Subject: Small robot kit with a lifting blade

Hello,

We sell build-it-yourself electronics to schools and maker clubs from a catalogue. We want to add a small wheeled robot kit with a dozer blade that lifts. Children of eight and over will build it, program it and play with it on tables and classroom floors. We expect to sell 200 a year. It belongs at the cheap end of our list, because schools order by the class set.

The robot should follow a line of 20 mm black tape, and stop short of a wall of any colour without touching it. It should cross a table at 200 mm/s and not fall off the edge. With the blade down it pushes a 100 g block over a smooth table, and also pieces only 5 mm thick. With the blade up, its edge clears the floor by at least 40 mm. Children will drive the lowered blade into table legs, and that must not wreck it.

It has to fit our storage trays with the blade at any height: 175 mm long, 110 mm wide, 110 mm high. Ready to run, it should weigh less than 450 g. One set of cells from any supermarket should last a 45-minute lesson. Children must not reach the cells without a tool, and the screws that guard them must not get lost. One switch must stop all movement.

Teachers use the Arduino software and want to plug in a USB lead without opening the robot. Building it should take hand tools only, with no soldering or glue. Please give it a friendly face.

We are a small 3D printing shop that also assembles circuit boards. There is no money for moulds at this volume, and one person prepares and packs all the kits.

Regards

The designer's answer:

**What the table and the table leg ask**

At a friction of 0.5, a 100 g block needs 0.1 × 9.81 × 0.5 = 0.5 N of push. The harder case is the blade against a table leg, where blade, arms and pivots take whatever the wheels can give. Their grip limits that to about 1.8 N, an estimate still to be tested, and this is the design load. Staying on the table is a matter of stopping distance, so the floor sensors must look well ahead of the first wheel.

**Two driven wheels and a ball**

Two driven wheels and a ball caster let the robot turn on the spot. Four driven wheels would push better, but two more motors and wheels add 82 g, which uses up most or all of the mass margin. Four stalled motors would also draw 4.8 A from small cells.

Each wheel has a TT gearmotor, a cheap stock unit: 200 rpm at 6 V, 0.03 N m running and 0.078 N m stalled. On 65 mm wheels the pair pushes 2 × 0.03 / 0.0325 = 1.85 N, over three times what the block needs. Top speed is 200 × π × 65 / 60 = 680 mm/s, far more than a table allows, so the kit's motor library, which isn't in the model yet, must cap it at 250 mm/s. The shaft's plain bearings carry about 1 N per wheel at rest and 2 N when the nose lifts, with the tyre's middle only 7 mm outside the gearbox face.

**Cells in the nose**

A 9 V block holds about 0.5 Ah, less than half an hour at the motors' 1.1 A. Four AA cells suit better: 45 minutes at that current takes 0.83 Ah.

Cells and holder weigh 107 g, so their place decides whether the nose stays down. With the holder's middle 43 mm ahead of the axle, I estimate the centre of mass 30 mm ahead and 52 mm up. The nose then lifts at 3.4 N × 30/52 = 2.0 N of drive, just above the running thrust. With the cells over the axle, the 30 mm shrinks to 17 mm and the nose lifts at 1.1 N, in ordinary driving.

A start at full voltage can still rear the robot. A skid under the tail, 4 mm clear of the floor, catches it at 7 degrees.

The body is 74 mm wide and 124 mm long. The motors lie along its side walls, the cells sit above them in front, and the circuit board sits above them behind.

**One servo, two arms, two stops**

A single arm in the middle would let a table leg at the blade's end bend the servo's shaft sideways with 1.8 N × 49 mm = 0.088 N m. Two servos would fight each other through the blade and cost a second unit. So the blade hangs on two arms. An SG90 servo inside the left wall drives one. The other turns on a plain pivot, a 5 mm long hub on an M3 screw that stands in the right wall.

The blade is 98 mm wide, more than the 90 mm over the tyres, so it sweeps their path. It swings from 17 degrees down, with its edge 1.9 mm over the floor, to 27 degrees up, with the edge 43 mm high at the back and 44.4 mm in front.

At its full height of 26 mm the raised blade reaches 67 mm, and would stand before the eyes, which begin at 55 mm. Its middle 60 mm is therefore only 8 mm tall and reaches 44.4 + 8 × cos 27° = 51.5 mm. A table leg there bends a strip of 8 × 3 mm between arms 91 mm apart: 1.8 × 91 / 4 = 41 N mm, which makes 41 / 12 = 3.4 MPa, little for PETG.

Thrust at the lowered edge acts 49.6 mm below the pivot: 1.8 × 0.0496 = 0.089 N m. The servo gives 0.05 N m running and 0.16 N m stalled, so its gears should not carry this. Both arms therefore rest on lugs on the side walls. The nearest contact is about 25 mm from the pivot, so the lugs share 0.089 / 0.025 = 3.6 N. The motor library must switch the servo's pulses off while pushing.

**Eyes and floor sensors**

An infrared wall sensor depends on the wall's colour, and a bumper has to touch. An HC-SR04 ultrasonic ranger does neither, and its two 16 mm cans make the eyes. Printed eyebrows and a smile finish the face.

Two infrared modules hang under the nose, 57 mm apart, with their lamps 8.4 mm above the floor. About 45 mm stays free between the inner lamps for the tape. The lamps lead the caster by 25 mm. Stopping from 250 mm/s in that length takes 0.25² / (2 × 0.025) = 1.25 m/s², plus a little for the delay.

**Prints, and where metal threads go**

At 200 a year without moulds, every structural piece is a filament print. The body is PETG because the motors warm its walls, which are 2.4 mm thick. It prints upright on its belly, and nearly all its bosses have sloping undersides. Blade, arms, hub, board tray, battery deck, nut plates and skid are PETG too. The lid lies away from the motors and is PLA.

Brass M3 inserts take the lid screws, motor bolts, pivot screw and holder screws. The other printed joints use thread-forming screws. Behind each gearbox a nut plate stands in a slot of the floor, so nobody has to hold loose nuts inside.

**Power, control and leads**

A plug-in Arduino Nano sits on a two-layer carrier board with a MOSFET bridge for each motor. Its USB socket faces a window in the rear wall. Both motors and the servo together can draw 2 × 1.2 + 0.7 = 3.1 A, which pulls the cells' voltage down. A step-up converter feeds the Nano so that it does not reset.

The rocker switch in the rear wall breaks the battery lead. A diode keeps USB power away from the drives, so with the switch off only the logic and the sensors can stay alive.

Eight leads run to plugs on the board, and none crosses a moving joint. The floor sensors' leads run under the belly and rise through two slots.

**Order of building**

The shop melts in the inserts and solders the board and the leads of motors, switch and cell holder. The child then works upwards:

- skid, switch, caster and floor sensors
- ranger, motors and servo
- arms and blade
- board on its tray, then the plugs
- battery deck with holder and cells
- wheels, then lid

The wheels come late because the motor bolts and tray screws lie behind them. Holes in the walls let a screwdriver reach the servo and ranger screws.

Two screws and a slide of the lid open the robot for new cells. Four more screws free the deck with holder and cells as one unit, which uncovers the whole board.

**Check against the brief**

- Size: met, against 175 × 110 × 110 mm. 98 mm wide and 97 mm high; 146 mm long with the blade level and 156 mm at its longest, with the blade up.
- Mass under 450 g: to be tested. The sums here take 350 g, but solid prints would bring it to about 450 g. The infill that keeps them lighter has to be settled, and a finished robot weighed, before release.
- 100 g block: met on torque, 1.85 N against 0.5 N. Grip is to be tested.
- Pieces 5 mm thick: met, with the edge at 1.9 mm and the top of the low middle at 9 mm.
- Blade up: to be tested. The model reaches 43 mm against 40 mm. The eyes allow little more, so the servo's play must stay under 2.8 degrees. No lug stops the blade at the top, and the servo's 20 teeth can set the arm up to 9 degrees off, so the kit's motor library must hold the upper limit, with a trim for each robot.
- Table legs: the lugs take the thrust of the lowered blade; hard knocks are to be tested. With the blade off the lugs, the servo's gears take the blow. There 1.8 N makes 0.06 N m on the level blade and 0.09 N m just above the lugs, both above the running torque and below stall.
- Walls: to be tested with the blade at every height. Raised, its low middle stays 55 − 51.5 = 3.5 mm below the eyes, but sound spreads, so whether the ranger sees past it has to be tested.
- Table edge at 200 mm/s: to be tested forwards; the layout is meant for 250 mm/s. At top speed the robot would go over, so the kit's motor library must cap the speed at 250 mm/s, which has to be checked with fresh cells because the motors have no encoder. Missed in reverse, because nothing looks backwards. Two more floor sensors must watch the rear corners; their place, supply and safe reversing speed have to be worked out, and they add to the price.
- 20 mm tape: to be tested, above all in bends.
- 45-minute lesson: to be tested with supermarket cells, as servo and electronics draw on top of the motors' 0.83 Ah.
- Cells behind a tool: met. Two cross-head screws hold the lid, and nylon washers keep them in it when undone.
- One switch: met; it cuts all three drives.
- USB without opening: met, through a 12.5 × 9 mm window that passes a mini-B plug.
- Hand tools only: met, with cross-head drivers, a 2 mm hex key and a thin 5.5 mm spanner. There are 40 screws, so building time with eight-year-olds is to be tested.
- Friendly face: met, with eyes, eyebrows and smile.
- No moulds: met, as all made plastic pieces are prints.
- Low price: not costed. Stock motors, servo and sensors keep it down. Parts and printing have to be priced for 200 kits.
- One person for all kits: not shown. Eleven prints, nine inserts and the soldering of each kit have to be timed and set against 200 a year.

I haven't yet put the rear sensors into the model that follows. I am holding back its release for them.

design.py (build123d, millimetres) builds the pieces and their assembly, and ends with product, the parts list, where each made piece names the folder of its shop programs. Its other words: bodies: what moves as one, the first standing still; joins: how the copies of a body hold; joints: a tree, each at 0 in the pose drawn; flexible: thin and springy; stops: copies that meet at the end of a range; rolls: how it runs on the floor; cables: drawn only; order: each copy with the way it comes from, and how far; show: about six seconds of the product at work; slack: loose by nature, but captive; along: threaded on before the wire is fixed; yearly: how many are made in a year; spec: the ratings, loads, sizes and flows of such a product; drives: what moves each axis; tools: tool points with their payload. Part 1 of 2:

FILE: design.py
"""A two-wheeled robot kit with ultrasonic eyes, two floor sensors and a lifting blade.

The origin is on the floor under the middle of the axle. The face looks toward -y; left is -x.
"""
from math import cos, radians, sin, tan

from build123d import *


# ---- Axes
WHEEL_D, WHEEL_W, TRACK = 65, 7, 83  # both wheels stand upright on one axis, close beside the walls
AXLE_Z = WHEEL_D / 2
PIVOT_Z = 51.5
PIVOT_Y, CASTER_Y = -48, -56  # ahead of the axle
LIFT_RANGE = [-17, 27]  # from the stop lugs, just over the floor, to where its low middle is still below the eyes

# ---- Body
BODY_W, CREASE_Z, FOREHEAD_Z, RIM_Z, CORNER_R = 74, 46.5, 76, 94, 0.6
FACE_Y, REAR_Y, BELLY_Z = -86, 38, 19.2  # the cells lie in the nose and hold it down, the board lies open behind them
CHIN_ANGLE, ROOF_ANGLE = 20, 24
WALL, FLOOR = 2.4, 2
EYE_Z, EYE_PITCH, EYE_HOLE_D, EYE_PROUD = 63, 26, 16.5, 3
BROW_R, BROW_W, BROW_ARC = 11.8, 1.6, 90
SMILE_Z, SMILE_W, SMILE_H = 52.5, 11.5, 3.5
RELIEF = 1  # of eyebrows and smile
RELIEF_RAMP = 0.8  # their undersides slope
SIDE_X, INNER_X = BODY_W / 2, BODY_W / 2 - WALL
FLOOR_Z = BELLY_Z + FLOOR
CHIN_Y = FACE_Y + (CREASE_Z - BELLY_Z) * tan(radians(CHIN_ANGLE))
RIDGE_Y = FACE_Y + (RIM_Z - FOREHEAD_Z) / tan(radians(ROOF_ANGLE))
LEAD_IN, SLIP = 0.4, 0.2  # chamfer at the mouth of a seat; play a side of a printed seat
M3_CLEAR, INSERT_D, INSERT_L = 3.4, 4, 4
PILOT = {1.7: 1.35, 2.2: 1.8, 2.9: 2.3}  # holes for thread-forming screws
SHORT_PILOT_L, LONG_PILOT_L = 6, 7  # depth of the blind ones
SMALL_CLEAR, SMALL_HEAD_D, SMALL_HEAD_H = 2.6, 4.8, 2  # hole and counterbore of a 2.2 screw
ACCESS_D, WINDOW_CORNER_R = 5, 1.5  # holes for the screwdriver; corners of windows and slots
CABLE_SLOT, CABLE_SLOT_X, CABLE_SLOT_Y = (10, 6.5), 6.5, -29  # passes a three-way plug
STOP_H, STOP_ROOT_L, STOP_TIP_L = 7.6, 15, 8  # lugs on which the lowered arms rest
POST_LEAN, PIVOT_BOSS_W, PIVOT_BOSS_T = 50, 9, 5  # underside of the posts over the motors; boss for the pivot screw
USB_WINDOW = (12.5, 9)  # passes a mini-B plug
SWITCH_Z, SWITCH_D, SWITCH_DEPTH, SWITCH_TAG_L, SWITCH_TAG_PITCH, SWITCH_KEY = 32.5, 19.8, 14, 6, 7, (2, 1)  # round KCD1 rocker

# ---- Lid
LID_W, LID_T = 73, 3
SEAM_DROP, SEAM_D = 1.5, 0.6  # a fine line across the roof, under its ridge
LIP_W, LIP_H, SKIRT_H, SKIRT_T = 2, 3, 13, 4
LID_POCKET, LID_POCKET_W, LID_POCKET_Y = 1.2, 62, (-68, 31)  # lightens the roof from below
RETAINER_D, RETAINER_T, RETAINER_ROOM = 6, 0.8, 2.6  # washers that keep the undone screws in the skirt, and the depth of their recess
LID_SCREW_X, LID_SCREW_Z, LID_BOSS_W, LID_BOSS_T = 26, 88.5, 9, 6
CATCH_X, CATCH_Z, CATCH_W, CATCH_OUT, CATCH_H = 28, 71, 6, 2.5, 4.5  # behind the face, over the lid's hooks
HOOK_T, HOOK_L, LID_SLIDE = 3, 13, 3.5  # the lid slides down the roof's slope to engage them

# ---- Slim wheel for TT gearmotors, sold with its tyre
RIM_D, TYRE_EDGE_R = 58, 0.8
RIM_T, WEB_T, HUB_D, HUB_L, HUB_ROOT = 2.2, 2.4, 9, 7, 1
SPOKES, SPOKE_W, WINDOW_R = 5, 6, (8, 24.5)
BEAD_W, BEAD_H, SHAFT_PLAY = 3.2, 1, 0.1
WHEEL_OUT_X = (TRACK + WHEEL_W) / 2

# ---- Blade and arms, about the pivot
BLADE_W, BLADE_LOW, BLADE_H, BLADE_STEP, BLADE_LAND = 98, 16, 26.4, 1.2, 1
BLADE_MID_H, BLADE_GAP_W = 8, 60  # the eyes look out over the low middle when the blade is up
BLADE_REACH, BLADE_T, BLADE_HOUSING = 54, 3, 0.8
ARM_T, ARM_END_R, HORN_BOSS_R, HORN_BOSS_T, HORN_DROP = 3.4, 6, 7.4, 3.2, 15
KNUCKLE_L = 19  # from the pivot to the upright front of the arm's head
ARM_DROP, ARM_CRANK, ARM_FOOT_H = 45, 31, 18  # angle and length to the elbow, height at the blade
LUG_W, LUG_L, LUG_SCREW_PITCH = 8, 8, 10
ARM_OUT_X = BLADE_W / 2
ARM_IN_X = ARM_OUT_X - ARM_T
ELBOW = (-ARM_CRANK * cos(radians(ARM_DROP)), -ARM_CRANK * sin(radians(ARM_DROP)))
BLADE_BACK = BLADE_T - BLADE_REACH
LUG_SCREWS = [(BLADE_BACK + LUG_L / 2, ELBOW[1] + side * LUG_SCREW_PITCH / 2) for side in (-1, 1)]
HORN_WAY = Vector(0, -cos(radians(HORN_DROP)), -sin(radians(HORN_DROP)))

# ---- Right pivot: an M3 screw stands in an insert of the wall, locked by a brass nut between washers, and the arm's hub turns on it
NUT_AF, NUT_H, WASHER_D, WASHER_T = 5.5, 2.4, 7, 0.5  # ISO 4032 and ISO 7089, M3
PIVOT_HUB_D, HUB_TAB_T, HUB_TAB_R, HUB_SCREW_AT = 7.2, 1.8, 3, 6.5
PIVOT_BORE, PIVOT_HEAD_D, PIVOT_HEAD_H, HUB_SCREW_CLEAR, END_PLAY = 3.5, 6.3, 2, 2, 0.2
NUT_X = SIDE_X + WASHER_T
PIVOT_HUB_L = ARM_IN_X - (NUT_X + NUT_H + WASHER_T + END_PLAY)

# ---- TT gearmotor, from its shaft and mounting face
TT_H, TT_T, TT_REAR, TT_BOX, TT_NECK, TT_CAN, TT_END = 22.4, 18.8, 11.2, 25.8, 37, 47.5, 52
TT_CAN_D, TT_CAN_FLATS, TT_CAN_SEAT = 20, 15.4, 27
TT_BOLT_AT, TT_BOLT_PITCH, TT_NUB_AT, TT_NUB_D, TT_BOSS_D = 20.5, 17.5, 11, 4, 7.2
TT_SHAFT_D, TT_SHAFT_FLATS, TT_SHAFT_OUT, TT_SHAFT_IN, TT_FLAT_L = 5.4, 3.7, 8.7, 16, 7
TT_TAG_AT, TT_TAG_L, TT_TAG_PITCH, TT_TAG_TIP = 50, 2, 9, 19.5
TT_FLAT_DEPTH = (TT_T + TT_CAN_FLATS) / 2
TIE_AT, TIE_W, TIE_T, TIE_HEAD = 44.5, 2.5, 1, (4.5, 4.5, 3.5)
MOTOR_BOLTS = [(-TT_BOLT_AT, AXLE_Z + side * TT_BOLT_PITCH / 2) for side in (-1, 1)]
SHAFT_END_X = INNER_X + TT_SHAFT_OUT
NUT_PLATE_T, NUT_PLATE_W, NUT_PLATE_H = 5, 8, 26.4
NUT_PLATE_X = INNER_X - TT_T

# ---- SG90 servo and horn, from its shaft and the top of its flange
SERVO_L, SERVO_W, SERVO_NOSE, SERVO_BELOW, SERVO_ABOVE = 23, 12.2, 6, 18.4, 4.3
SERVO_FLANGE_L, SERVO_FLANGE_T, SERVO_HOLE_PITCH = 32.4, 2.5, 28
SERVO_BOSS_D, SERVO_IDLER_D, SERVO_BOSS_H, SERVO_LEAD_DOWN = 11.6, 5.6, 8.3, 15
SPLINE_D, SPLINE_ROOT_D, SPLINE_TEETH, SPLINE_OUT, SPLINE_L = 4.8, 4.4, 20, 4.7, 2.4
HORN_HUB_D, HORN_H, HORN_T, HORN_L, HORN_TIP_D, HORN_HOLE_AT = 6.8, 4.5, 1.5, 14, 4, 6
SERVO_POST_W = 6
SERVO_X = SERVO_BOSS_H - SIDE_X
SERVO_MID = SERVO_L / 2 - SERVO_NOSE
SERVO_SCREWS_Y = [PIVOT_Y + SERVO_MID + side * SERVO_HOLE_PITCH / 2 for side in (-1, 1)]
HORN_TOP_X = -(SIDE_X + SPLINE_OUT - SPLINE_L + HORN_H)

# ---- HC-SR04 ranger
CAN_D, CAN_BORE, MESH_PITCH, MESH_WIRE, RESONATOR_D, CONE_D = 16, 12.6, 0.8, 0.25, 10, 7
CAN_L, CAN_FLOOR, SCREEN_SUNK, RESONATOR_H, CONE_H = 12, 2, 1, 6, 1.6
RANGER_SIZE, RANGER_HOLES, PCB_T = (45, 20), (41, 16.5), 1.6
RANGER_RIB_X, RANGER_RIB_W, RANGER_RIB_H = 21, 5.6, 22
RANGER_Y = FACE_Y - EYE_PROUD + CAN_L
RANGER_SCREWS = [(side * RANGER_HOLES[0] / 2, EYE_Z + RANGER_HOLES[1] / 2) for side in (-1, 1)]  # the upper pair, which a driver reaches over the board
PIN_PITCH, PIN_W, PIN_L, SOCKET_STRIP_H, HOUSING_L = 2.54, 0.64, 6, 8.5, 14  # 0.1 inch headers and their crimp housings
PIN_GRIP, CRIMP_W = 0.04, 1.7  # by which a contact is narrower than its pin; the way for its wire in a housing

# ---- Infrared floor sensors
FLOOR_SENSOR_X, LAMP_PITCH, LAMP_D, LAMP_H = 28.5, 6.6, 4.8, 8.2
FLOOR_SENSOR_Y, FLOOR_SENSOR_SIZE, FLOOR_SENSOR_NOSE, LAMP_AHEAD = -73, (14, 32), 10.3, 8
LAMP_LEG, TRIMMER_AT, TRIMMER_SIZE, SOLDER_TAIL = 2, (3.4, 9), (6.6, 7, 4.6), 2
SENSOR_SUNK, SENSOR_SEAT_L, SENSOR_BOSS_D, SENSOR_BOSS_H = 1, 5, 7, 7.8  # pocket in the belly; its roof ends behind the screw
FLOOR_SENSOR_Z = BELLY_Z + SENSOR_SUNK - PCB_T
FLOOR_SENSOR_TAIL = FLOOR_SENSOR_SIZE[1] - FLOOR_SENSOR_NOSE

# ---- Ball caster
CUP_D, CUP_LOW, CUP_TIP_D, CUP_ROUND_H, BALL_D = 19.2, 3, 11, 6.5, 10
CASTER_SCREW_PITCH, CASTER_PILOT_D, BALL_PLAY, SUPPORT_BALL_D = 14, 6, 0.2, 3

# ---- Tail skid: it runs clear of the floor, and catches a rearing robot at 7 degrees
SKID_W, SKID_L, SKID_CLEAR, SKID_HEEL_R, SKID_NOSE_H = 6, 33, 4, 4, 7.6
SKID_SCREWS_Y, SKID_KEY_Y, SKID_KEY_L = (10, 18), 29, 6

# ---- Board tray, carrier board and battery deck
TRAY_Z = AXLE_Z + TT_H / 2
TRAY_T, TRAY_RAIL_X, TRAY_BAR_W, TRAY_SLIDE = 2, 19.5, 14, 2.5  # it comes down ahead of the lid's bosses and slides back
PILLAR_Y, PILLAR_SIZE, PILLAR_H, TRAY_SCREW_Z = (-9, 14), (6.4, 7), (14.4, 8.8), 49  # front and rear; the front pair carries the deck
BOARD_Y = 10.5  # the board's origin lies behind the axle, and places on the board count from there
BOARD_W, BOARD_FRONT, BOARD_REAR, BOARD_CORNER_R = 55.2, -32.5, 23.5, 2
BOARD_BOSS_D, BOARD_BOSS_H, BOARD_HOLE_D, BOARD_HOLE_INSET = 6, 3.6, 2.5, 3.3
BOARD_HOLES = [(side * (BOARD_W / 2 - BOARD_HOLE_INSET), y) for side in (-1, 1)
               for y in (BOARD_FRONT + BOARD_HOLE_INSET, BOARD_REAR - BOARD_HOLE_INSET)]
BOARD_Z = TRAY_Z + TRAY_T + BOARD_BOSS_H
BOARD_TOP = BOARD_Z + PCB_T
TRAY_X, TRAY_FRONT, TRAY_REAR = INNER_X - SLIP, BOARD_Y + BOARD_FRONT, BOARD_Y + BOARD_REAR
PILLAR_X = TRAY_X - PILLAR_SIZE[0] / 2
DECK_Z, DECK_T, DECK_RAIL_W, DECK_BAR_W, CURB_H, CURB_L = TRAY_Z + PILLAR_H[0], 4, 8, 10, 2, 12
DECK_SCREWS_Y, DECK_EAR = (-75.5, PILLAR_Y[0]), 3.5  # ahead of the cell holder and behind it, so that deck, holder and cells lift out as one
DECK_SCREWS = [(side * PILLAR_X, y) for side in (-1, 1) for y in DECK_SCREWS_Y]
HOLDER_Z = DECK_Z + DECK_T
NANO_SIZE, NANO_ROWS, NANO_PINS, NANO_PIN_1_Y, NANO_DRILL = (17.8, 43.2), 15.24, 15, -18, 1
NANO_Y = NANO_PIN_1_Y + (NANO_PINS - 1) * PIN_PITCH / 2
USB_SIZE, USB_OVERHANG = (7.7, 9.2, 4), 1.7
USB_Z = BOARD_TOP + SOCKET_STRIP_H + PIN_PITCH + PCB_T + USB_SIZE[2] / 2
SERIES = {"PH": dict(pitch=2, ends=3.9, front=2.8, back=1.7, high=6, mated=8, pin=0.5, drill=0.75),
          "XH": dict(pitch=2.5, ends=4.9, front=3.4, back=2.35, high=7, mated=9.8, pin=0.64, drill=1),
          "JR": dict(pitch=PIN_PITCH, mated=PIN_PITCH + PIN_L, drill=1)}  # JST PH and XH, and the pins for a servo's own plug
JST_WALL, JST_FLOOR, JST_KEY_W, PIN_TAIL, PIN_ELBOW = 0.6, 1.5, 1.6, 3.2, 1.5
SOCKETS = {"battery": ("XH", 2, 13.9, 19.8), "switch": ("XH", 2, 22.5, 13.8),
           "left motor": ("PH", 2, 14, -13.5), "right motor": ("PH", 2, 22.5, -13.5),
           "servo": ("JR", 3, -22.2, -7), "left floor": ("PH", 3, -22.65, -13.5), "right floor": ("PH", 3, -13.7, -13.5),
           "ranger": ("PH", 4, -15.3, 20)}  # series, ways, x, y

# ---- Holder for four IEC LR6 (AA) cells
HOLDER_SIZE, HOLDER_Y, HOLDER_WALL, HOLDER_FLOOR, HOLDER_SCREW_X = (63, 58, 16), -43, 1.6, 2, 22.5
CELL_D, CELL_L, CELL_PITCH, CONTACT_T, CONTACT_W, BUTTON_H, RIVET_H = 14.3, 50.3, 15, 0.3, 8, 1, 0.6
CELL_BAY_D = 14.6  # takes the thickest LR6 of IEC 60086
CELL_X = [(k - 1.5) * CELL_PITCH for k in range(4)]
CELL_Z = HOLDER_Z + HOLDER_FLOOR + CELL_D / 2
HOLDER_END = HOLDER_SIZE[1] / 2 - HOLDER_WALL
CELL_SPRING_H = 2 * HOLDER_END - BUTTON_H - CELL_L

# ---- Leads
SIGNAL_WIRE_D, POWER_WIRE_D, BEND_PER_D = 1.2, 1.4, 3.55  # 26 and 22 AWG
LOW_RUN = [(-13.5, 55), (-10.2, 63.6)]  # y and z where a lead leaves its run under the cell holder, and where it levels out over the plugs
HIGH_RUN = [(-14.8, 56.6), (-11.2, 65.9)]
SERVO_ARCH, BATTERY_ARCH = (-4.5, 72), [(-10.5, CELL_Z), (-6, 78)]  # over the tall servo plug, and over the servo's lead
BELLY_RUN_Z, BELLY_SAG = 16.2, 3.6  # the floor sensors' leads sag as they leave their plugs
SWITCH_LOOP, SWITCH_RISE = (12.3, 12.5), (31, 32)
MOTOR_RISE, RANGER_DIP, RANGER_LANE, SERVO_LOOP, FAN_Y = (11.5, -38.4), (4.5, -63, 33), (-14, 9), (-3.5, -60.5), -33

X, Y, Z = Vector(1, 0, 0), Vector(0, 1, 0), Vector(0, 0, 1)
UP, DOWN = (Align.CENTER, Align.CENTER, Align.MIN), (Align.CENTER, Align.CENTER, Align.MAX)
CUT = Mode.SUBTRACT


def at(origin, z_dir=Z, x_dir=None):
    """A place whose z axis points along z_dir."""
    return Location(Plane(origin, x_dir=x_dir or (Y if abs(z_dir.X) > 0.5 else X), z_dir=z_dir))


def seat(d, depth):
    """Cuts a hole with a lead-in, down from each current location."""
    Cylinder(d / 2, depth, align=DOWN, mode=CUT)
    Cone(d / 2, d / 2 + LEAD_IN, LEAD_IN, align=DOWN, mode=CUT)


def bore(d, depth):
    """Cuts a plain hole down from each current location."""
    Cylinder(d / 2, depth, align=DOWN, mode=CUT)


def slot(size, depth):
    """Cuts a rectangular hole with a lead-in, down from each current location."""
    Box(*size, depth, align=DOWN, mode=CUT)
    with BuildPart(mode=Mode.PRIVATE) as mouth:
        Box(size[0] + 2 * LEAD_IN, size[1] + 2 * LEAD_IN, 2 * LEAD_IN)
        chamfer(mouth.edges().group_by(Axis.Z)[0], LEAD_IN)
    add(mouth.part, mode=CUT)


def flatted(d, flats):
    """A circle with two flats."""
    with BuildSketch() as outline:
        Circle(d / 2)
        Rectangle(d, flats, mode=Mode.INTERSECT)
    return outline.sketch


def spline():
    """The servo's 20-tooth spline."""
    with BuildSketch() as outline:
        Polygon(*[Vector((SPLINE_ROOT_D if k % 2 else SPLINE_D) / 2, 0).rotate(Axis.Z, 180 * k / SPLINE_TEETH)
                  for k in range(2 * SPLINE_TEETH)], align=None)
    return outline.sketch


def teardrop(root_r, tip_r, length):
    """Two circles along x and the tangents between them."""
    lean = (root_r - tip_r) / length
    nx, ny = lean, (1 - lean ** 2) ** 0.5
    with BuildSketch() as outline:
        Polygon((root_r * nx, -root_r * ny), (length + tip_r * nx, -tip_r * ny),
                (length + tip_r * nx, tip_r * ny), (root_r * nx, root_r * ny), align=None)
        Circle(root_r)
        with Locations((length, 0)):
            Circle(tip_r)
    return outline.sketch


# ================================================================ Made pieces

def face_relief():
    """Eyebrows and smile, standing out toward -y from y = 0."""
    with BuildSketch(Plane.XZ) as marks:
        for side in (-1, 1):
            with BuildLine():
                centre, start = (side * EYE_PITCH / 2, EYE_Z), 90 - BROW_ARC / 2
                outer = CenterArc(centre, BROW_R, start, BROW_ARC)
                inner = CenterArc(centre, BROW_R - BROW_W - RELIEF_RAMP / 2, start, BROW_ARC)
                Line(outer @ 0, inner @ 0)
                Line(outer @ 1, inner @ 1)
            make_face()
        with BuildLine():
            lip = Line((-SMILE_W / 2, SMILE_Z), (SMILE_W / 2, SMILE_Z))
            ThreePointArc(lip @ 0, (0, SMILE_Z - SMILE_H - RELIEF_RAMP / 2), lip @ 1)
        make_face()
    with BuildPart() as relief:
        extrude(marks.sketch, amount=RELIEF, dir=-Y)
        extrude(marks.sketch, amount=2 * RELIEF, dir=(0, -RELIEF, RELIEF_RAMP), mode=Mode.INTERSECT)
    return relief.part


def stop_lug():
    """The right lug. Its sloping face lies along the back of the arm's crank when the blade is down."""
    lean = radians(ARM_DROP - LIFT_RANGE[0])
    toe = PIVOT_Y + ARM_END_R / sin(lean) - (PIVOT_Z - BELLY_Z) / tan(lean)
    with BuildPart() as lug:
        with BuildSketch(Plane.YZ.offset(SIDE_X)):
            Polygon((toe, BELLY_Z), (toe + STOP_ROOT_L, BELLY_Z), (toe + STOP_ROOT_L, BELLY_Z + STOP_H),
                    (toe + STOP_H / tan(lean), BELLY_Z + STOP_H), align=None)
        extrude(amount=ARM_OUT_X - SIDE_X)
        chamfer(lug.edges().filter_by(Axis.Z).sort_by(Axis.X)[-1], STOP_ROOT_L - STOP_TIP_L)
    return lug.part


def sensor_pocket():
    """The room for a floor sensor, about its screw on the belly: cheeks that clock the board, and a window for its solder tails."""
    half, tail = FLOOR_SENSOR_SIZE[0] / 2 + SLIP, FLOOR_SENSOR_TAIL + SLIP
    with BuildPart() as room:
        with BuildSketch(Plane.XZ.offset(-tail)):
            Polygon((-half - LEAD_IN, 0), (half + LEAD_IN, 0), (half, LEAD_IN), (half, SENSOR_SUNK),
                    (-half, SENSOR_SUNK), (-half, LEAD_IN), align=None)
        extrude(amount=FLOOR_SENSOR_SIZE[1])
        with BuildSketch(Plane.XZ.offset(-tail)), Locations((0, SENSOR_SUNK)):
            Trapezoid(2 * half, FLOOR - SENSOR_SUNK, 45, align=(Align.CENTER, Align.MIN))
        extrude(amount=tail - SENSOR_SEAT_L)
    return room.part


def make_body():
    """The shell with face and floor, open at the top."""
    front, rear = FACE_Y + WALL, REAR_Y - WALL
    inner_crease = CREASE_Z + WALL * tan(radians(CHIN_ANGLE / 2))
    inner_chin = front + (inner_crease - FLOOR_Z) * tan(radians(CHIN_ANGLE))
    relief, lug, pocket = face_relief(), stop_lug(), sensor_pocket()
    with BuildPart() as body:
        with BuildSketch(Plane.YZ):
            Polygon((CHIN_Y, BELLY_Z), (REAR_Y, BELLY_Z), (REAR_Y, RIM_Z), (RIDGE_Y, RIM_Z),
                    (FACE_Y, FOREHEAD_Z), (FACE_Y, CREASE_Z), align=None)
        extrude(amount=SIDE_X, both=True)
        fillet([e for e in body.edges() if abs(e.tangent_at(0).Z) > 0.9], CORNER_R)
        with BuildSketch(Plane.YZ):
            Polygon((inner_chin, FLOOR_Z), (rear, FLOOR_Z), (rear, RIM_Z), (front, RIM_Z), (front, inner_crease), align=None)
        extrude(amount=INNER_X, both=True, mode=CUT)
        chamfer([e for e in body.edges() if e.center().Z > FOREHEAD_Z and abs(e.tangent_at(0).Z) < 0.9
                 and abs(e.center().X) < INNER_X + 0.1 and front - 0.1 < e.center().Y < rear + 0.1], LEAD_IN)  # mouth for the lid
        with Locations((0, FACE_Y, 0)):
            add(relief)
        add([lug, lug.mirror(Plane.YZ)])

        # Two ribs behind the face carry the ranger
        rib_low, rib_high = EYE_Z - RANGER_RIB_H / 2, EYE_Z + RANGER_RIB_H / 2
        for side in (-1, 1):
            with BuildSketch(Plane.YZ.offset(side * RANGER_RIB_X)):
                Polygon((front, rib_low - (RANGER_Y - front)), (RANGER_Y, rib_low), (RANGER_Y, rib_high), (front, rib_high), align=None)
            extrude(amount=RANGER_RIB_W / 2, both=True)
        with Locations(*[at((side * EYE_PITCH / 2, RANGER_Y, EYE_Z), Y) for side in (-1, 1)]):
            seat(EYE_HOLE_D, RANGER_Y - FACE_Y)
        with Locations(*[at((x, RANGER_Y, z), Y) for x, z in RANGER_SCREWS]):
            seat(PILOT[1.7], SHORT_PILOT_L)
        with Locations(*[at((x, REAR_Y, z), Y) for x, z in RANGER_SCREWS]):
            bore(ACCESS_D, WALL)

        # Two catches behind the face hold the lid's front down
        for side in (-1, 1):
            with BuildSketch(Plane.YZ.offset(side * CATCH_X)):
                Polygon((front, CATCH_Z), (front + CATCH_OUT, CATCH_Z + CATCH_OUT), (front + CATCH_OUT, CATCH_Z + CATCH_H),
                        (front, CATCH_Z + CATCH_H), align=None)
            extrude(amount=CATCH_W / 2, both=True)

        # Two corbels in the front corners carry the battery deck, which butts against their shoulders
        corbel_x, corbel_low = TRAY_X - PILLAR_SIZE[0], DECK_Z - LONG_PILOT_L
        for side in (-1, 1):
            with BuildSketch(Plane.XZ.offset(-front)):
                Polygon((side * INNER_X, corbel_low - (INNER_X - corbel_x)), (side * INNER_X, DECK_Z + CURB_H),
                        (side * corbel_x, DECK_Z + CURB_H), (side * corbel_x, corbel_low), align=None)
            extrude(amount=DECK_SCREWS_Y[0] + DECK_EAR - front, dir=Y)
            with Locations((side * PILLAR_X, DECK_SCREWS_Y[0], DECK_Z)):
                Box(PILLAR_SIZE[0] + 2 * SLIP, 2 * (DECK_EAR + SLIP), CURB_H, align=UP, mode=CUT)
                seat(PILOT[2.2], LONG_PILOT_L)

        # Servo bay in the left wall, pivot seat and screwdriver holes in the right
        post_low = TRAY_Z + SLIP
        for side in (-1, 1):
            with BuildSketch(Plane.XZ.offset(-(PIVOT_Y + SERVO_MID + side * ((SERVO_L + SERVO_POST_W) / 2 + SLIP)))):
                Polygon((-INNER_X, post_low), (SERVO_X, post_low + (SERVO_X + INNER_X) / tan(radians(POST_LEAN))),
                        (SERVO_X, PIVOT_Z + SERVO_W / 2), (-INNER_X, PIVOT_Z + SERVO_W / 2), align=None)
            extrude(amount=SERVO_POST_W / 2, both=True)
        with Locations(at((-INNER_X, PIVOT_Y, PIVOT_Z), X)):
            bore(SERVO_BOSS_D + 2 * SLIP, WALL)
            with Locations((SERVO_NOSE, 0)):
                seat(SERVO_IDLER_D + 2 * SLIP, WALL)
        with Locations(*[at((SERVO_X, y, PIVOT_Z), X) for y in SERVO_SCREWS_Y]):
            seat(PILOT[2.2], LONG_PILOT_L)
        with Locations(*[at((SIDE_X, y, PIVOT_Z), X) for y in SERVO_SCREWS_Y]):
            bore(ACCESS_D, WALL)
        with BuildSketch(Plane.XZ.offset(-PIVOT_Y)):
            Polygon((INNER_X, post_low), (INNER_X, PIVOT_Z + PIVOT_BOSS_W / 2), (INNER_X - PIVOT_BOSS_T, PIVOT_Z + PIVOT_BOSS_W / 2),
                    (INNER_X - PIVOT_BOSS_T, post_low + PIVOT_BOSS_T / tan(radians(POST_LEAN))), align=None)
        extrude(amount=PIVOT_BOSS_W / 2, both=True)
        with Locations(at((SIDE_X, PIVOT_Y, PIVOT_Z), X)):
            seat(INSERT_D, WALL + PIVOT_BOSS_T)

        # Gearmotor seats, slots for the nut plates and the tray's screw holes
        for side in (-1, 1):
            with Locations(at((side * INNER_X, 0, AXLE_Z), -side * X)):
                seat(TT_BOSS_D + 2 * SLIP, WALL)
            with Locations(at((side * INNER_X, -TT_NUB_AT, AXLE_Z), -side * X)):
                seat(TT_NUB_D + 2 * SLIP, WALL)
            with Locations(*[at((side * SIDE_X, y, z), side * X) for y, z in MOTOR_BOLTS]):
                bore(M3_CLEAR, WALL)
            with Locations((side * (NUT_PLATE_X - NUT_PLATE_T / 2), -TT_BOLT_AT, FLOOR_Z)):
                slot((NUT_PLATE_T + 2 * SLIP, NUT_PLATE_W + 2 * SLIP), FLOOR)
            with Locations(*[at((side * SIDE_X, y, TRAY_SCREW_Z), side * X) for y in PILLAR_Y]):
                bore(SMALL_CLEAR, WALL)

        # Floor: sensor pockets and bosses, cable slots, seats of caster and skid
        with Locations(*[(side * FLOOR_SENSOR_X, FLOOR_SENSOR_Y, FLOOR_Z + SENSOR_BOSS_H) for side in (-1, 1)]):
            Cylinder(SENSOR_BOSS_D / 2, SENSOR_BOSS_H, align=DOWN)
        with Locations(*[(side * FLOOR_SENSOR_X, FLOOR_SENSOR_Y, BELLY_Z) for side in (-1, 1)]):
            add(pocket, mode=CUT)
            with Locations(at((0, 0, SENSOR_SUNK), -Z)):
                seat(PILOT[2.9], FLOOR - SENSOR_SUNK + SENSOR_BOSS_H)
        with BuildSketch(Plane.XY.offset(BELLY_Z)):
            with Locations(*[(side * CABLE_SLOT_X, CABLE_SLOT_Y) for side in (-1, 1)]):
                RectangleRounded(*CABLE_SLOT, WINDOW_CORNER_R)
            with Locations(*[(side * CASTER_SCREW_PITCH / 2, CASTER_Y) for side in (-1, 1)], *[(0, y) for y in SKID_SCREWS_Y]):
                Circle(SMALL_CLEAR / 2)
        extrude(amount=FLOOR, mode=CUT)
        with Locations(at((0, CASTER_Y, BELLY_Z), -Z)):
            seat(CASTER_PILOT_D + 2 * SLIP, FLOOR)
        with Locations(at((0, SKID_KEY_Y, BELLY_Z), -Z)):
            slot((SKID_W + 2 * SLIP, SKID_KEY_L + 2 * SLIP), FLOOR)

        # Rear wall: switch, USB window and the lid's bosses
        with BuildSketch(Plane.XZ.offset(-REAR_Y)):
            with Locations((0, SWITCH_Z + SWITCH_D / 2)):
                Rectangle(SWITCH_KEY[0] + 2 * SLIP, 2 * (SWITCH_KEY[1] + SLIP))
            with Locations((0, USB_Z)):
                RectangleRounded(*USB_WINDOW, WINDOW_CORNER_R)
        extrude(amount=WALL, mode=CUT)
        with Locations(at((0, REAR_Y, SWITCH_Z), Y)):
            seat(SWITCH_D + 2 * SLIP, WALL)
        boss_y, boss_low = REAR_Y - LID_BOSS_T, LID_SCREW_Z - LID_BOSS_W / 2
        for side in (-1, 1):
            with BuildSketch(Plane.YZ.offset(side * LID_SCREW_X)):
                Polygon((boss_y, boss_low), (rear, boss_low - (rear - boss_y)), (rear, boss_low + LID_BOSS_W),
                        (boss_y, boss_low + LID_BOSS_W), align=None)
            extrude(amount=LID_BOSS_W / 2, both=True)
            with Locations(at((side * LID_SCREW_X, REAR_Y, LID_SCREW_Z), Y)):
                seat(INSERT_D, LID_BOSS_T)
    return body.part


def roof(y):
    """The point of the sloping rim at y."""
    return y, FOREHEAD_Z + (y - FACE_Y) * tan(radians(ROOF_ANGLE))


def make_lid():
    """The roof."""
    back, top = REAR_Y + SKIRT_T, RIM_Z + LID_T
    lip_y, lip_z = roof(FACE_Y + WALL + SLIP)
    throat_y = lip_y + CATCH_OUT + SLIP
    with BuildPart() as lid:
        with BuildSketch(Plane.YZ):  # sloping front, level rear and skirt
            Polygon((FACE_Y, FOREHEAD_Z), (RIDGE_Y, RIM_Z), (REAR_Y, RIM_Z), (REAR_Y, top - SKIRT_H), (back, top - SKIRT_H),
                    (back, top), (RIDGE_Y, top), (FACE_Y, FOREHEAD_Z + LID_T), align=None)
        extrude(amount=LID_W / 2, both=True)
        chamfer(lid.edges().filter_by(Axis.X).group_by(Axis.Y)[-1], LEAD_IN)
        seam_y, seam_z = roof(RIDGE_Y - SEAM_DROP / tan(radians(ROOF_ANGLE)))
        with Locations(at((0, seam_y, seam_z + LID_T), X)):
            Cylinder(SEAM_D / 2, LID_W, mode=CUT)
        with BuildSketch(Plane.YZ):
            front, rear = LID_POCKET_Y
            ramp_y, ramp_z = roof(front + LID_T)
            Polygon(roof(front), (RIDGE_Y, RIM_Z), (rear, RIM_Z), (rear - LID_T, RIM_Z + LID_POCKET), (RIDGE_Y, RIM_Z + LID_POCKET),
                    (ramp_y, ramp_z + LID_POCKET), align=None)
        extrude(amount=LID_POCKET_W / 2, both=True, mode=CUT)
        for side in (-1, 1):  # lips that locate it between the walls
            with BuildSketch(Plane.YZ.offset(side * (INNER_X - SLIP - LIP_W / 2))):
                Polygon((lip_y, lip_z), (lip_y + LIP_W / 2, lip_z - LIP_H), (RIDGE_Y, RIM_Z - LIP_H),
                        (REAR_Y - LID_BOSS_T - LIP_H, RIM_Z - LIP_H), (REAR_Y - LID_BOSS_T, RIM_Z), (RIDGE_Y, RIM_Z), align=None)
            extrude(amount=LIP_W / 2, both=True)
        for side in (-1, 1):  # hooks that pass under the body's catches
            with BuildSketch(Plane.YZ.offset(side * CATCH_X)):
                Polygon((lip_y, CATCH_Z - SLIP - HOOK_T), roof(lip_y + HOOK_L), roof(throat_y), (throat_y, CATCH_Z + CATCH_OUT),
                        (lip_y, CATCH_Z - SLIP), align=None)
            extrude(amount=CATCH_W / 2, both=True)
        with Locations(*[at((side * LID_SCREW_X, REAR_Y, LID_SCREW_Z), -Y) for side in (-1, 1)]):
            bore(M3_CLEAR, SKIRT_T)
            seat(RETAINER_D, RETAINER_ROOM)
    return lid.part


def make_blade():
    """The flat blade, low in the middle, with a lug and a shallow housing for each arm; its origin is on the lift axis."""
    front, low = -BLADE_REACH, BLADE_LOW - PIVOT_Z
    high, step = low + BLADE_H, low + BLADE_H - BLADE_STEP
    with BuildPart() as blade:
        with BuildSketch(Plane.YZ):
            Polygon((front, low + LEAD_IN), (front + LEAD_IN, low), (BLADE_BACK, low), (BLADE_BACK, high), (front + BLADE_LAND + BLADE_STEP, high),
                    (front + BLADE_LAND, step), (front + LEAD_IN, step), (front, step - LEAD_IN), align=None)
        extrude(amount=BLADE_W / 2, both=True)
        with BuildSketch(Plane.XZ.offset(BLADE_REACH)), Locations((0, low + BLADE_MID_H)):
            RectangleRounded(BLADE_GAP_W, 2 * BLADE_H, WINDOW_CORNER_R, align=(Align.CENTER, Align.MIN))
        extrude(amount=BLADE_T, dir=Y, mode=CUT)
        for side in (-1, 1):
            with Locations(at((side * (ARM_IN_X - LUG_W / 2), BLADE_BACK, ELBOW[1]), Y)):
                Box(LUG_W, ARM_FOOT_H, LUG_L, align=UP)
            with Locations(at((side * (ARM_IN_X + ARM_T / 2), BLADE_BACK, ELBOW[1]), Y)):
                Box(ARM_T, ARM_FOOT_H + 2 * SLIP, BLADE_HOUSING, align=DOWN, mode=CUT)
        chamfer(blade.faces().filter_by(Axis.Y).group_by(Axis.Y)[-1].edges(), LEAD_IN)
        with Locations(*[at((side * ARM_IN_X, y, z), side * X) for side in (-1, 1) for y, z in LUG_SCREWS]):
            seat(PILOT[2.2], LUG_W)
    return blade.part


def arm_plate():
    """The cranked left arm about its pivot: outer face on x = 0, inner face toward +x."""
    foot, heel, drop = BLADE_BACK - BLADE_HOUSING, BLADE_BACK + LUG_L, radians(HORN_DROP)
    with BuildPart() as plate:
        with BuildSketch(Plane.YZ) as outline:
            with Locations((ELBOW[0] / 2, ELBOW[1] / 2)):
                SlotCenterToCenter(ARM_CRANK, 2 * ARM_END_R, rotation=ARM_DROP)
            Polygon((foot, ELBOW[1] - ARM_FOOT_H / 2), (heel, ELBOW[1] - ARM_FOOT_H / 2), (ELBOW[0], ELBOW[1] - ARM_END_R),
                    (ELBOW[0] + ARM_END_R, ELBOW[1] + ARM_FOOT_H / 2), (foot, ELBOW[1] + ARM_FOOT_H / 2), align=None)
            Polygon((0, 0), (-ARM_END_R * sin(drop), ARM_END_R * cos(drop)), (-KNUCKLE_L, ARM_END_R / cos(drop) - KNUCKLE_L * tan(drop)),
                    (-KNUCKLE_L, ELBOW[1]), align=None)
            chamfer(outline.vertices().group_by(Axis.X)[0], LEAD_IN)
        extrude(amount=ARM_T)
        with Locations(*[at((0, y, z), -X) for y, z in LUG_SCREWS]):
            bore(SMALL_CLEAR, ARM_T)
            bore(SMALL_HEAD_D, SMALL_HEAD_H)
    return plate.part


def make_servo_arm():
    """The left arm; a pocket in its boss keys the servo horn."""
    plate, floor = arm_plate(), ARM_OUT_X + HORN_TOP_X
    boss = teardrop(HORN_BOSS_R, HORN_TIP_D / 2 + WALL, HORN_L)
    pocket = teardrop(HORN_HUB_D / 2 + SLIP / 2, HORN_TIP_D / 2 + SLIP / 2, HORN_L)
    with BuildPart() as arm:
        add(plate)
        extrude(at((ARM_T, 0, 0), X, HORN_WAY) * boss, amount=HORN_BOSS_T)
        extrude(at((floor, 0, 0), X, HORN_WAY) * pocket, amount=ARM_T + HORN_BOSS_T - floor, mode=CUT)
        chamfer(arm.faces().sort_by(Axis.X)[-1].inner_wires()[0].edges(), LEAD_IN)
        with Locations(at((floor, 0, 0), X)):  # over the horn's centre screw
            bore(SMALL_HEAD_D, floor)
        with Locations(at(HORN_WAY * HORN_HOLE_AT + X * floor, X)):
            seat(PILOT[2.2], floor)
    return arm.part


def make_pivot_arm():
    """The right arm; its hub is screwed to its inner face."""
    plate = arm_plate().mirror(Plane.YZ)
    with BuildPart() as arm:
        add(plate)
        with Locations(at(HORN_WAY * HUB_SCREW_AT - X * ARM_T, -X)):
            seat(PILOT[1.7], ARM_T)
        with Locations(at((0, 0, 0), X)):  # sinks the pivot screw's head
            bore(PIVOT_BORE, ARM_T)
            bore(PIVOT_HEAD_D, PIVOT_HEAD_H)
    return arm.part


def make_pivot_hub():
    """The right arm's bearing, a barrel with a tab for its screw; z = 0 lies on the arm, the tab toward +x."""
    tab = teardrop(PIVOT_HUB_D / 2, HUB_TAB_R, HUB_SCREW_AT)
    with BuildPart() as hub:
        extrude(tab, amount=HUB_TAB_T)
        Cylinder(PIVOT_HUB_D / 2, PIVOT_HUB_L, align=UP)
        chamfer(hub.edges().sort_by(Axis.Z)[-1], LEAD_IN)
        with Locations(at((0, 0, 0), -Z)):
            seat(PIVOT_BORE, PIVOT_HUB_L)
        with Locations((HUB_SCREW_AT, 0, HUB_TAB_T)):
            bore(HUB_SCREW_CLEAR, HUB_TAB_T)
    return hub.part


def make_nut_plate():
    """Stands in a slot of the floor behind a gearbox, with an insert for each bolt; z = 0 bears on the gearbox, y is up from the axle."""
    with BuildPart() as plate:
        with Locations((0, BELLY_Z - AXLE_Z)):
            Box(NUT_PLATE_W, NUT_PLATE_H, NUT_PLATE_T, align=(Align.CENTER, Align.MIN, Align.MAX))
        chamfer(plate.edges(), LEAD_IN)
        with GridLocations(0, TT_BOLT_PITCH, 1, 2):
            seat(INSERT_D, NUT_PLATE_T)
    return plate.part


def make_tail_skid():
    """A fin under the tail, keyed into the floor and screwed from inside."""
    nose, heel = REAR_Y - SKID_L, Vector(REAR_Y - SKID_HEEL_R, SKID_CLEAR + SKID_HEEL_R)
    with BuildPart() as skid:
        with BuildSketch(Plane.YZ) as outline:
            Polygon((nose, BELLY_Z), (nose, BELLY_Z - SKID_NOSE_H), (SKID_SCREWS_Y[1] + SKID_W, BELLY_Z - SKID_NOSE_H),
                    (heel.X - SKID_HEEL_R, heel.Y), (REAR_Y, heel.Y), (REAR_Y, BELLY_Z), align=None)
            with Locations(heel):
                Circle(SKID_HEEL_R)
            with Locations((SKID_KEY_Y, BELLY_Z)):
                Rectangle(SKID_KEY_L, FLOOR, align=(Align.CENTER, Align.MIN))
            chamfer(outline.vertices().group_by(Axis.Y)[-1], LEAD_IN)
            fillet(outline.vertices().filter_by_position(Axis.Y, heel.Y + 1, BELLY_Z - 1), SKID_HEEL_R)
        extrude(amount=SKID_W / 2, both=True)
        with Locations(*[(0, y, BELLY_Z) for y in SKID_SCREWS_Y]):
            seat(PILOT[2.2], SHORT_PILOT_L)
    return skid.part


def make_board_tray():
    """Lies on the two gearboxes, ties the side walls, and carries the board and the rear of the deck."""
    shoulder = PILLAR_Y[1] + PILLAR_SIZE[1] / 2 + WINDOW_CORNER_R  # behind it the rails leave the switch lead a way up
    with BuildPart() as tray:
        with BuildSketch() as plan:
            Polygon((TRAY_RAIL_X, TRAY_FRONT), (TRAY_X, TRAY_FRONT), (TRAY_X, shoulder), (BOARD_W / 2, shoulder),
                    (BOARD_W / 2, TRAY_REAR), (TRAY_RAIL_X, TRAY_REAR), align=None)
            mirror(about=Plane.YZ)
            Rectangle(2 * TRAY_RAIL_X, TRAY_BAR_W)
            fillet(plan.vertices(), WINDOW_CORNER_R)
        extrude(amount=TRAY_T)
        chamfer(tray.edges().group_by(Axis.Z)[0], LEAD_IN)
        with Locations(*[(x, BOARD_Y + y, TRAY_T + BOARD_BOSS_H) for x, y in BOARD_HOLES]):
            Cylinder(BOARD_BOSS_D / 2, BOARD_BOSS_H, align=DOWN)
            seat(PILOT[2.2], TRAY_T + BOARD_BOSS_H)
        for y, high in zip(PILLAR_Y, PILLAR_H):
            with Locations(*[(side * PILLAR_X, y, high) for side in (-1, 1)]):
                Box(*PILLAR_SIZE, high - TRAY_T, align=DOWN)
        with Locations(*[(side * PILLAR_X, PILLAR_Y[0], PILLAR_H[0]) for side in (-1, 1)]):
            seat(PILOT[2.2], LONG_PILOT_L)
        with Locations(*[at((side * TRAY_X, y, TRAY_SCREW_Z - TRAY_Z), side * X) for side in (-1, 1) for y in PILLAR_Y]):
            seat(PILOT[2.2], PILLAR_SIZE[0])
    return tray.part


def make_battery_deck():
    """An H frame just over the servo, from the body's corbels to the tray's pillars, with curbs beside the cell holder."""
    front, rear = DECK_SCREWS_Y[0] - DECK_EAR, DECK_SCREWS_Y[1] + DECK_EAR
    curb_w = TRAY_X - HOLDER_SIZE[0] / 2 - SLIP
    with BuildPart() as deck:
        with BuildSketch() as plan:
            with Locations(*[(side * (TRAY_X - DECK_RAIL_W / 2), (front + rear) / 2) for side in (-1, 1)]):
                Rectangle(DECK_RAIL_W, rear - front)
            with Locations((0, HOLDER_Y)):
                Rectangle(2 * (TRAY_X - DECK_RAIL_W), DECK_BAR_W)
            fillet(plan.vertices(), WINDOW_CORNER_R)
        extrude(amount=DECK_T)
        chamfer(deck.edges().group_by(Axis.Z)[0], LEAD_IN)
        with Locations((0, HOLDER_Y, DECK_T)), GridLocations(2 * TRAY_X - curb_w, HOLDER_SIZE[1] - 2 * CURB_L, 2, 2):
            Box(curb_w, CURB_L, CURB_H, align=UP)
        chamfer(deck.edges().group_by(Axis.Z)[-1], LEAD_IN)
        with Locations(*[(x, y, DECK_T) for x, y in DECK_SCREWS]):
            bore(SMALL_CLEAR, DECK_T)
            bore(SMALL_HEAD_D, SMALL_HEAD_H)
        with Locations(*[(side * HOLDER_SCREW_X, HOLDER_Y, DECK_T) for side in (-1, 1)]):
            seat(INSERT_D, DECK_T)
    return deck.part


def make_carrier_board():
    """The bare two-layer board."""
    with BuildPart() as board:
        with BuildSketch():
            with Locations((0, (BOARD_FRONT + BOARD_REAR) / 2)):
                RectangleRounded(BOARD_W, BOARD_REAR - BOARD_FRONT, BOARD_CORNER_R)
            with Locations(*BOARD_HOLES):
                Circle(BOARD_HOLE_D / 2, mode=CUT)
            with Locations((0, NANO_Y)), GridLocations(NANO_ROWS, PIN_PITCH, 2, NANO_PINS):
                Circle(NANO_DRILL / 2, mode=CUT)
            for series, ways, x, y in SOCKETS.values():
                with Locations((x, y)), GridLocations(SERIES[series]["pitch"], 0, ways, 1):
                    Circle(SERIES[series]["drill"] / 2, mode=CUT)
        extrude(amount=PCB_T)
    return board.part


# ================================================================ Bought units, to their catalogue sizes

def make_gearbox():
    """TT gearmotor's case: z = 0 is the mounting face, the motor lies toward +x."""
    neck, can = flatted(TT_H, TT_T - 1.2), flatted(TT_CAN_D, TT_CAN_FLATS)
    with BuildPart() as case:
        with BuildSketch() as plan:
            with Locations((-TT_REAR, 0)):
                Rectangle(TT_REAR + TT_BOX, TT_H, align=(Align.MIN, Align.CENTER))
            fillet(plan.vertices().group_by(Axis.X)[0], 4)
        extrude(amount=-TT_T)
        extrude(at((TT_BOX, 0, -TT_T / 2), X) * neck, amount=TT_NECK - TT_BOX)
        extrude(at((TT_CAN_SEAT, 0, -TT_T / 2), X) * can, amount=TT_NECK, mode=CUT)
        with Locations((-TT_REAR - 2.5, 0, -TT_T / 2)):
            Box(5, 5, 2.5)
            Cylinder(1.4, 2.5, mode=CUT)
        Cylinder(TT_BOSS_D / 2, 0.8, align=UP)
        with Locations((TT_NUB_AT, 0)):
            Cylinder(TT_NUB_D / 2, 1.8, align=UP)
        with Locations((0, 0, 0.8)):
            bore(TT_SHAFT_D + 0.1, TT_SHAFT_IN + 0.9)
        with Locations((TT_BOLT_AT, 0)), GridLocations(0, TT_BOLT_PITCH, 1, 2):
            bore(3.2, TT_T)
    return case.part


def make_motor_can():
    can = flatted(TT_CAN_D, TT_CAN_FLATS)
    with BuildPart() as motor:
        extrude(at((TT_CAN_SEAT, 0, -TT_T / 2), X) * can, amount=TT_CAN - TT_CAN_SEAT)
    return motor.part

def make_motor_cap():
    """Brush cap with rear bearing, two solder tags and the 100 nF capacitor between them."""
    cap_outline, flat_z = flatted(TT_CAN_D, TT_CAN_FLATS), -TT_FLAT_DEPTH
    with BuildPart() as cap:
        extrude(at((TT_CAN, 0, -TT_T / 2), X) * cap_outline, amount=TT_END - TT_CAN)
        with Locations(at((TT_END, 0, -TT_T / 2), X)):
            Cylinder(4, 1.6, align=UP)
        with Locations((TT_TAG_AT, 0, flat_z)):
            with GridLocations(0, TT_TAG_PITCH, 1, 2):
                Box(TT_TAG_L, 0.4, TT_TAG_TIP + flat_z, align=DOWN)
            Cylinder(1.9, 1.6, align=DOWN)
        with Locations(at((TT_TAG_AT, 0, flat_z - 0.8), Y)):
            Cylinder(0.25, TT_TAG_PITCH)
    return cap.part


def make_cable_tie():
    """Drawn tight round the motor's can and its two leads, so that no pull reaches the tags."""
    can, flat = flatted(TT_CAN_D, TT_CAN_FLATS), TT_CAN_FLATS / 2
    corner, over = ((TT_CAN_D / 2) ** 2 - flat ** 2) ** 0.5, (TT_TAG_PITCH + SIGNAL_WIRE_D) / 2
    with BuildSketch() as bundle:
        add(can)
        Polygon((-corner, -flat), (-over, -flat - SIGNAL_WIRE_D), (over, -flat - SIGNAL_WIRE_D), (corner, -flat), align=None)
    with BuildSketch() as band:
        offset(bundle.sketch, amount=TIE_T)
        add(bundle.sketch, mode=CUT)
    with BuildPart() as tie:
        extrude(at((TIE_AT, 0, -TT_T / 2), X) * band.sketch, amount=TIE_W / 2, both=True)
        with Locations((TIE_AT, 0, -TT_FLAT_DEPTH - SIGNAL_WIRE_D)):
            Box(*TIE_HEAD, align=DOWN)
    return tie.part


def make_wheel_shaft():
    flats = flatted(TT_SHAFT_D, TT_SHAFT_FLATS)
    with BuildPart() as shaft:
        with Locations((0, 0, -TT_SHAFT_IN)):
            Cylinder(TT_SHAFT_D / 2, TT_SHAFT_IN + TT_SHAFT_OUT - TT_FLAT_L, align=UP)
        extrude(Pos(0, 0, TT_SHAFT_OUT) * flats, amount=-TT_FLAT_L)
        chamfer(shaft.edges().group_by(Axis.Z)[-1], 0.3)
        with Locations((0, 0, TT_SHAFT_OUT)):
            bore(PILOT[2.2], LONG_PILOT_L)
    return shaft.part


def make_wheel():
    """The moulded, spoked centre; z = 0 is its outer face, and the hub points to the motor."""
    r, mid, socket_z = RIM_D / 2, WHEEL_W / 2, WHEEL_OUT_X - SHAFT_END_X
    socket = flatted(TT_SHAFT_D + SHAFT_PLAY, TT_SHAFT_FLATS + SHAFT_PLAY)  # TT gearmotor shaft
    with BuildPart() as wheel:
        with BuildSketch(Plane.XZ):
            Polygon((SMALL_CLEAR / 2, 0), (r - LEAD_IN, 0), (r, LEAD_IN), (r, mid - BEAD_W / 2), (r - BEAD_H, mid - BEAD_W / 2 + BEAD_H),
                    (r - BEAD_H, mid + BEAD_W / 2 - BEAD_H), (r, mid + BEAD_W / 2), (r, WHEEL_W - LEAD_IN), (r - LEAD_IN, WHEEL_W),
                    (r - RIM_T, WHEEL_W), (r - RIM_T, WEB_T), (HUB_D / 2 + HUB_ROOT, WEB_T), (HUB_D / 2, WEB_T + HUB_ROOT),
                    (HUB_D / 2, HUB_L), (SMALL_CLEAR / 2, HUB_L), align=None)
        revolve(axis=Axis.Z)
        with BuildSketch() as windows:
            Circle(WINDOW_R[1])
            Circle(WINDOW_R[0], mode=CUT)
            with PolarLocations(0, SPOKES):
                Rectangle(r, SPOKE_W, align=(Align.MIN, Align.CENTER), mode=CUT)
            fillet(windows.vertices(), WINDOW_CORNER_R)
        extrude(amount=WEB_T, mode=CUT)
        extrude(Pos(0, 0, socket_z) * socket, amount=HUB_L, mode=CUT)
        chamfer(wheel.faces().sort_by(Axis.Z)[-1].inner_wires()[0].edges(), LEAD_IN)
    return wheel.part


def make_tyre():
    """A smooth rubber band, whose inner bead lies in the rim's groove."""
    r, half = RIM_D / 2, WHEEL_W / 2
    with BuildPart() as tyre:
        with BuildSketch(Plane.XZ) as section:
            Polygon((r, -half), (WHEEL_D / 2, -half), (WHEEL_D / 2, half), (r, half), (r, BEAD_W / 2),
                    (r - BEAD_H, BEAD_W / 2 - BEAD_H), (r - BEAD_H, BEAD_H - BEAD_W / 2), (r, -BEAD_W / 2), align=None)
            fillet(section.vertices().group_by(Axis.X)[-1], TYRE_EDGE_R)
        revolve(axis=Axis.Z)
    return tyre.part


def make_servo_case():
    """SG90: z = 0 is the top of the flange, the long end lies toward +x."""
    with BuildPart() as case:
        with Locations((SERVO_MID, 0, -SERVO_BELOW)):
            Box(SERVO_L, SERVO_W, SERVO_BELOW + SERVO_ABOVE, align=UP)
        fillet(case.edges().filter_by(Axis.Z), 0.8)
        for z in (4 - SERVO_BELOW, -SERVO_FLANGE_T - 1.5):  # seams of the three-part case
            with BuildSketch(Plane.XY.offset(z)), Locations((SERVO_MID, 0)):
                Rectangle(SERVO_L, SERVO_W)
                RectangleRounded(SERVO_L - 0.4, SERVO_W - 0.4, 0.6, mode=CUT)
            extrude(amount=0.3, mode=CUT)
        with BuildSketch(), Locations((SERVO_MID, 0)):
            RectangleRounded(SERVO_FLANGE_L, SERVO_W, 0.8)
            with GridLocations(SERVO_HOLE_PITCH, 0, 2, 1):
                Circle(1.15, mode=CUT)
        extrude(amount=-SERVO_FLANGE_T)
        with BuildSketch():
            Circle(SERVO_BOSS_D / 2)
            with Locations((SERVO_NOSE, 0)):
                Circle(SERVO_IDLER_D / 2)
        extrude(amount=SERVO_BOSS_H)
        with Locations((0, 0, SERVO_BOSS_H)):
            bore(SPLINE_D + 0.1, 6.1)
    return case.part


def make_servo_output():
    teeth, top = spline(), SERVO_BOSS_H + SPLINE_OUT
    with BuildPart() as output:
        with Locations((0, 0, top - SPLINE_L)):
            Cylinder(SPLINE_D / 2, 6 + SPLINE_OUT - SPLINE_L, align=DOWN)
        extrude(Pos(0, 0, top) * teeth, amount=-SPLINE_L)
        with Locations((0, 0, top)):
            bore(2, 5.5)
    return output.part


def make_servo_horn():
    """Single-arm horn: z = 0 is its outer face, the arm lies along +x."""
    teeth, outline = spline(), teardrop(HORN_HUB_D / 2, HORN_TIP_D / 2, HORN_L)
    with BuildPart() as horn:
        extrude(outline, amount=-HORN_T)
        Cylinder(HORN_HUB_D / 2, HORN_H, align=DOWN)
        extrude(Pos(0, 0, -HORN_H) * teeth, amount=SPLINE_L, mode=CUT)
        bore(2.2, HORN_H)
        with Locations((HORN_HOLE_AT, 0)):  # opened out for the screw
            bore(2.3, HORN_T)
        with Locations((HORN_L - 2.5, 0)), GridLocations(2.5, 0, 3, 1):
            bore(1, HORN_T)
    return horn.part


def side_entry():
    """The place of a housing on an angled header that lies on z = 0 with its spacer's face on y = 0, open toward +y."""
    return at((0, 0, PIN_PITCH / 2), Y, -X)


def make_pin_header(ways, tail=PIN_TAIL):
    """A row of 0.1 inch pins along x, whose spacer stands on z = 0."""
    with BuildPart() as header:
        Box(ways * PIN_PITCH, PIN_PITCH, PIN_PITCH, align=UP)
        with Locations((0, 0, -tail)), GridLocations(PIN_PITCH, 0, ways, 1):
            Box(PIN_W, PIN_W, tail + PIN_PITCH + PIN_L, align=UP)
    return header.part


def make_housing(ways):
    """A 0.1 inch crimp housing with its mouth on z = 0; each wire runs in to the contact that grips its pin."""
    with BuildPart() as housing:
        Box(ways * PIN_PITCH, PIN_PITCH, HOUSING_L, align=UP)
        with GridLocations(PIN_PITCH, 0, ways, 1):
            Box(PIN_W - PIN_GRIP, PIN_W - PIN_GRIP, PIN_L, align=UP, mode=CUT)
            with Locations((0, 0, PIN_L)):
                Box(CRIMP_W, CRIMP_W, HOUSING_L - PIN_L, align=UP, mode=CUT)
    return housing.part


def angled_header(ways):
    """A sensor module's 0.1 inch pins; they bend down through the board and stand out behind it."""
    pins = make_pin_header(ways, PIN_ELBOW)
    with BuildPart() as header:
        add(side_entry() * Location((0, 0, -PIN_PITCH)) * pins)
        with Locations((0, PIN_W / 2 - PIN_PITCH - PIN_ELBOW, PIN_PITCH / 2)), GridLocations(PIN_PITCH, 0, ways, 1):
            Box(PIN_W, PIN_W, PIN_PITCH / 2 + PCB_T + SOLDER_TAIL, align=DOWN)
    return header.part


def make_ranger_board():
    """HC-SR04: the cans stand on z = 0; chips and header lie behind, the header opens toward -y."""
    header = angled_header(4)
    with BuildPart() as board:
        with BuildSketch():
            Rectangle(*RANGER_SIZE)
            with GridLocations(*RANGER_HOLES, 2, 2):
                Circle(1, mode=CUT)
        extrude(amount=-PCB_T)
        with BuildSketch(), Locations((0, 7.4)):
            SlotOverall(10, 3.8)
        extrude(amount=3.5)
        with Locations((0, 3, -PCB_T)), GridLocations(13, 0, 3, 1):
            Box(4, 9, 1.5, align=DOWN)
        with Locations(at((0, -RANGER_SIZE[1] / 2, -PCB_T), -Z)):
            add(header)
    return board.part


def make_transducer_can():
    with BuildPart() as can:
        Cylinder(CAN_D / 2, CAN_L, align=UP)
        fillet(can.edges().sort_by(Axis.Z)[-1], 0.6)
        with Locations((0, 0, CAN_L)):
            bore(CAN_BORE, CAN_L - CAN_FLOOR)
    return can.part


def make_transducer_screen():
    """The black liner with its woven screen."""
    inner_r, top, count = CAN_BORE / 2 - 0.8, CAN_L - SCREEN_SUNK, 13
    with BuildPart() as screen:
        with Locations((0, 0, top)):
            with GridLocations(MESH_PITCH, 0, count, 1):
                Box(MESH_WIRE, CAN_BORE, MESH_WIRE, align=DOWN)
            with GridLocations(0, MESH_PITCH, 1, count):
                Box(CAN_BORE, MESH_WIRE, MESH_WIRE, align=DOWN)
        Cylinder(CAN_BORE / 2 - 0.3, top, align=UP, mode=Mode.INTERSECT)
        with BuildSketch(Plane.XY.offset(CAN_FLOOR)):
            Circle(CAN_BORE / 2)
            Circle(inner_r, mode=CUT)
        extrude(amount=top - CAN_FLOOR)
    return screen.part


def make_transducer_disc():
    """The piezo disc on its pedestal."""
    with BuildPart() as disc, Locations((0, 0, CAN_FLOOR)):
        Cylinder(RESONATOR_D / 2, RESONATOR_H, align=UP)
    return disc.part


def make_transducer_cone():
    with BuildPart() as cone:
        with BuildSketch(Plane.XZ), Locations((0, CAN_FLOOR + RESONATOR_H)):
            Polygon((0, 0), (1, 0), (CONE_D / 2, CONE_H - 0.3), (CONE_D / 2, CONE_H), (0.8, 0.3), (0, 0.6), align=None)
        revolve(axis=Axis.Z)
    return cone.part


def make_floor_sensor_board():
    """Infrared module about its screw hole: parts on z = 0, lamps toward -y."""
    header = angled_header(3)
    with BuildPart() as board:
        with BuildSketch():
            with Locations((0, -FLOOR_SENSOR_NOSE)):
                Rectangle(*FLOOR_SENSOR_SIZE, align=(Align.CENTER, Align.MIN))
            Circle(1.6, mode=CUT)
        extrude(amount=-PCB_T)
        with Locations((-TRIMMER_AT[0], TRIMMER_AT[1])):  # LM393 comparator
            Box(4, 5, 1.6, align=UP)
        with Locations(TRIMMER_AT):
            Box(*TRIMMER_SIZE, align=UP)
            with Locations((0, 0, TRIMMER_SIZE[2])):
                Box(0.7, 3, 0.8, align=DOWN, mode=CUT)
            with Locations((0, 0, -PCB_T)), GridLocations(0, PIN_PITCH, 1, 3):
                Box(0.5, 0.5, SOLDER_TAIL, align=DOWN)
        with Locations((0, -LAMP_AHEAD, -PCB_T)), GridLocations(LAMP_PITCH, 0, 2, 1), GridLocations(PIN_PITCH, 0, 2, 1):
            Box(0.5, 0.5, SOLDER_TAIL, align=DOWN)
        with Locations((0, FLOOR_SENSOR_TAIL)):
            add(header)
    return board.part


def make_lamp():
    """A 5 mm infrared emitter or receiver on its two legs; z = 0 is the back of its flange."""
    with BuildPart() as lamp:
        Cylinder(LAMP_D / 2 + 0.4, 1, align=UP)
        Cylinder(LAMP_D / 2, LAMP_H - LAMP_D / 2, align=UP)
        with Locations((0, 0, LAMP_H - LAMP_D / 2)):
            Sphere(LAMP_D / 2)
        with GridLocations(PIN_PITCH, 0, 2, 1):
            Box(0.5, 0.5, LAMP_LEG, align=DOWN)
    return lamp.part
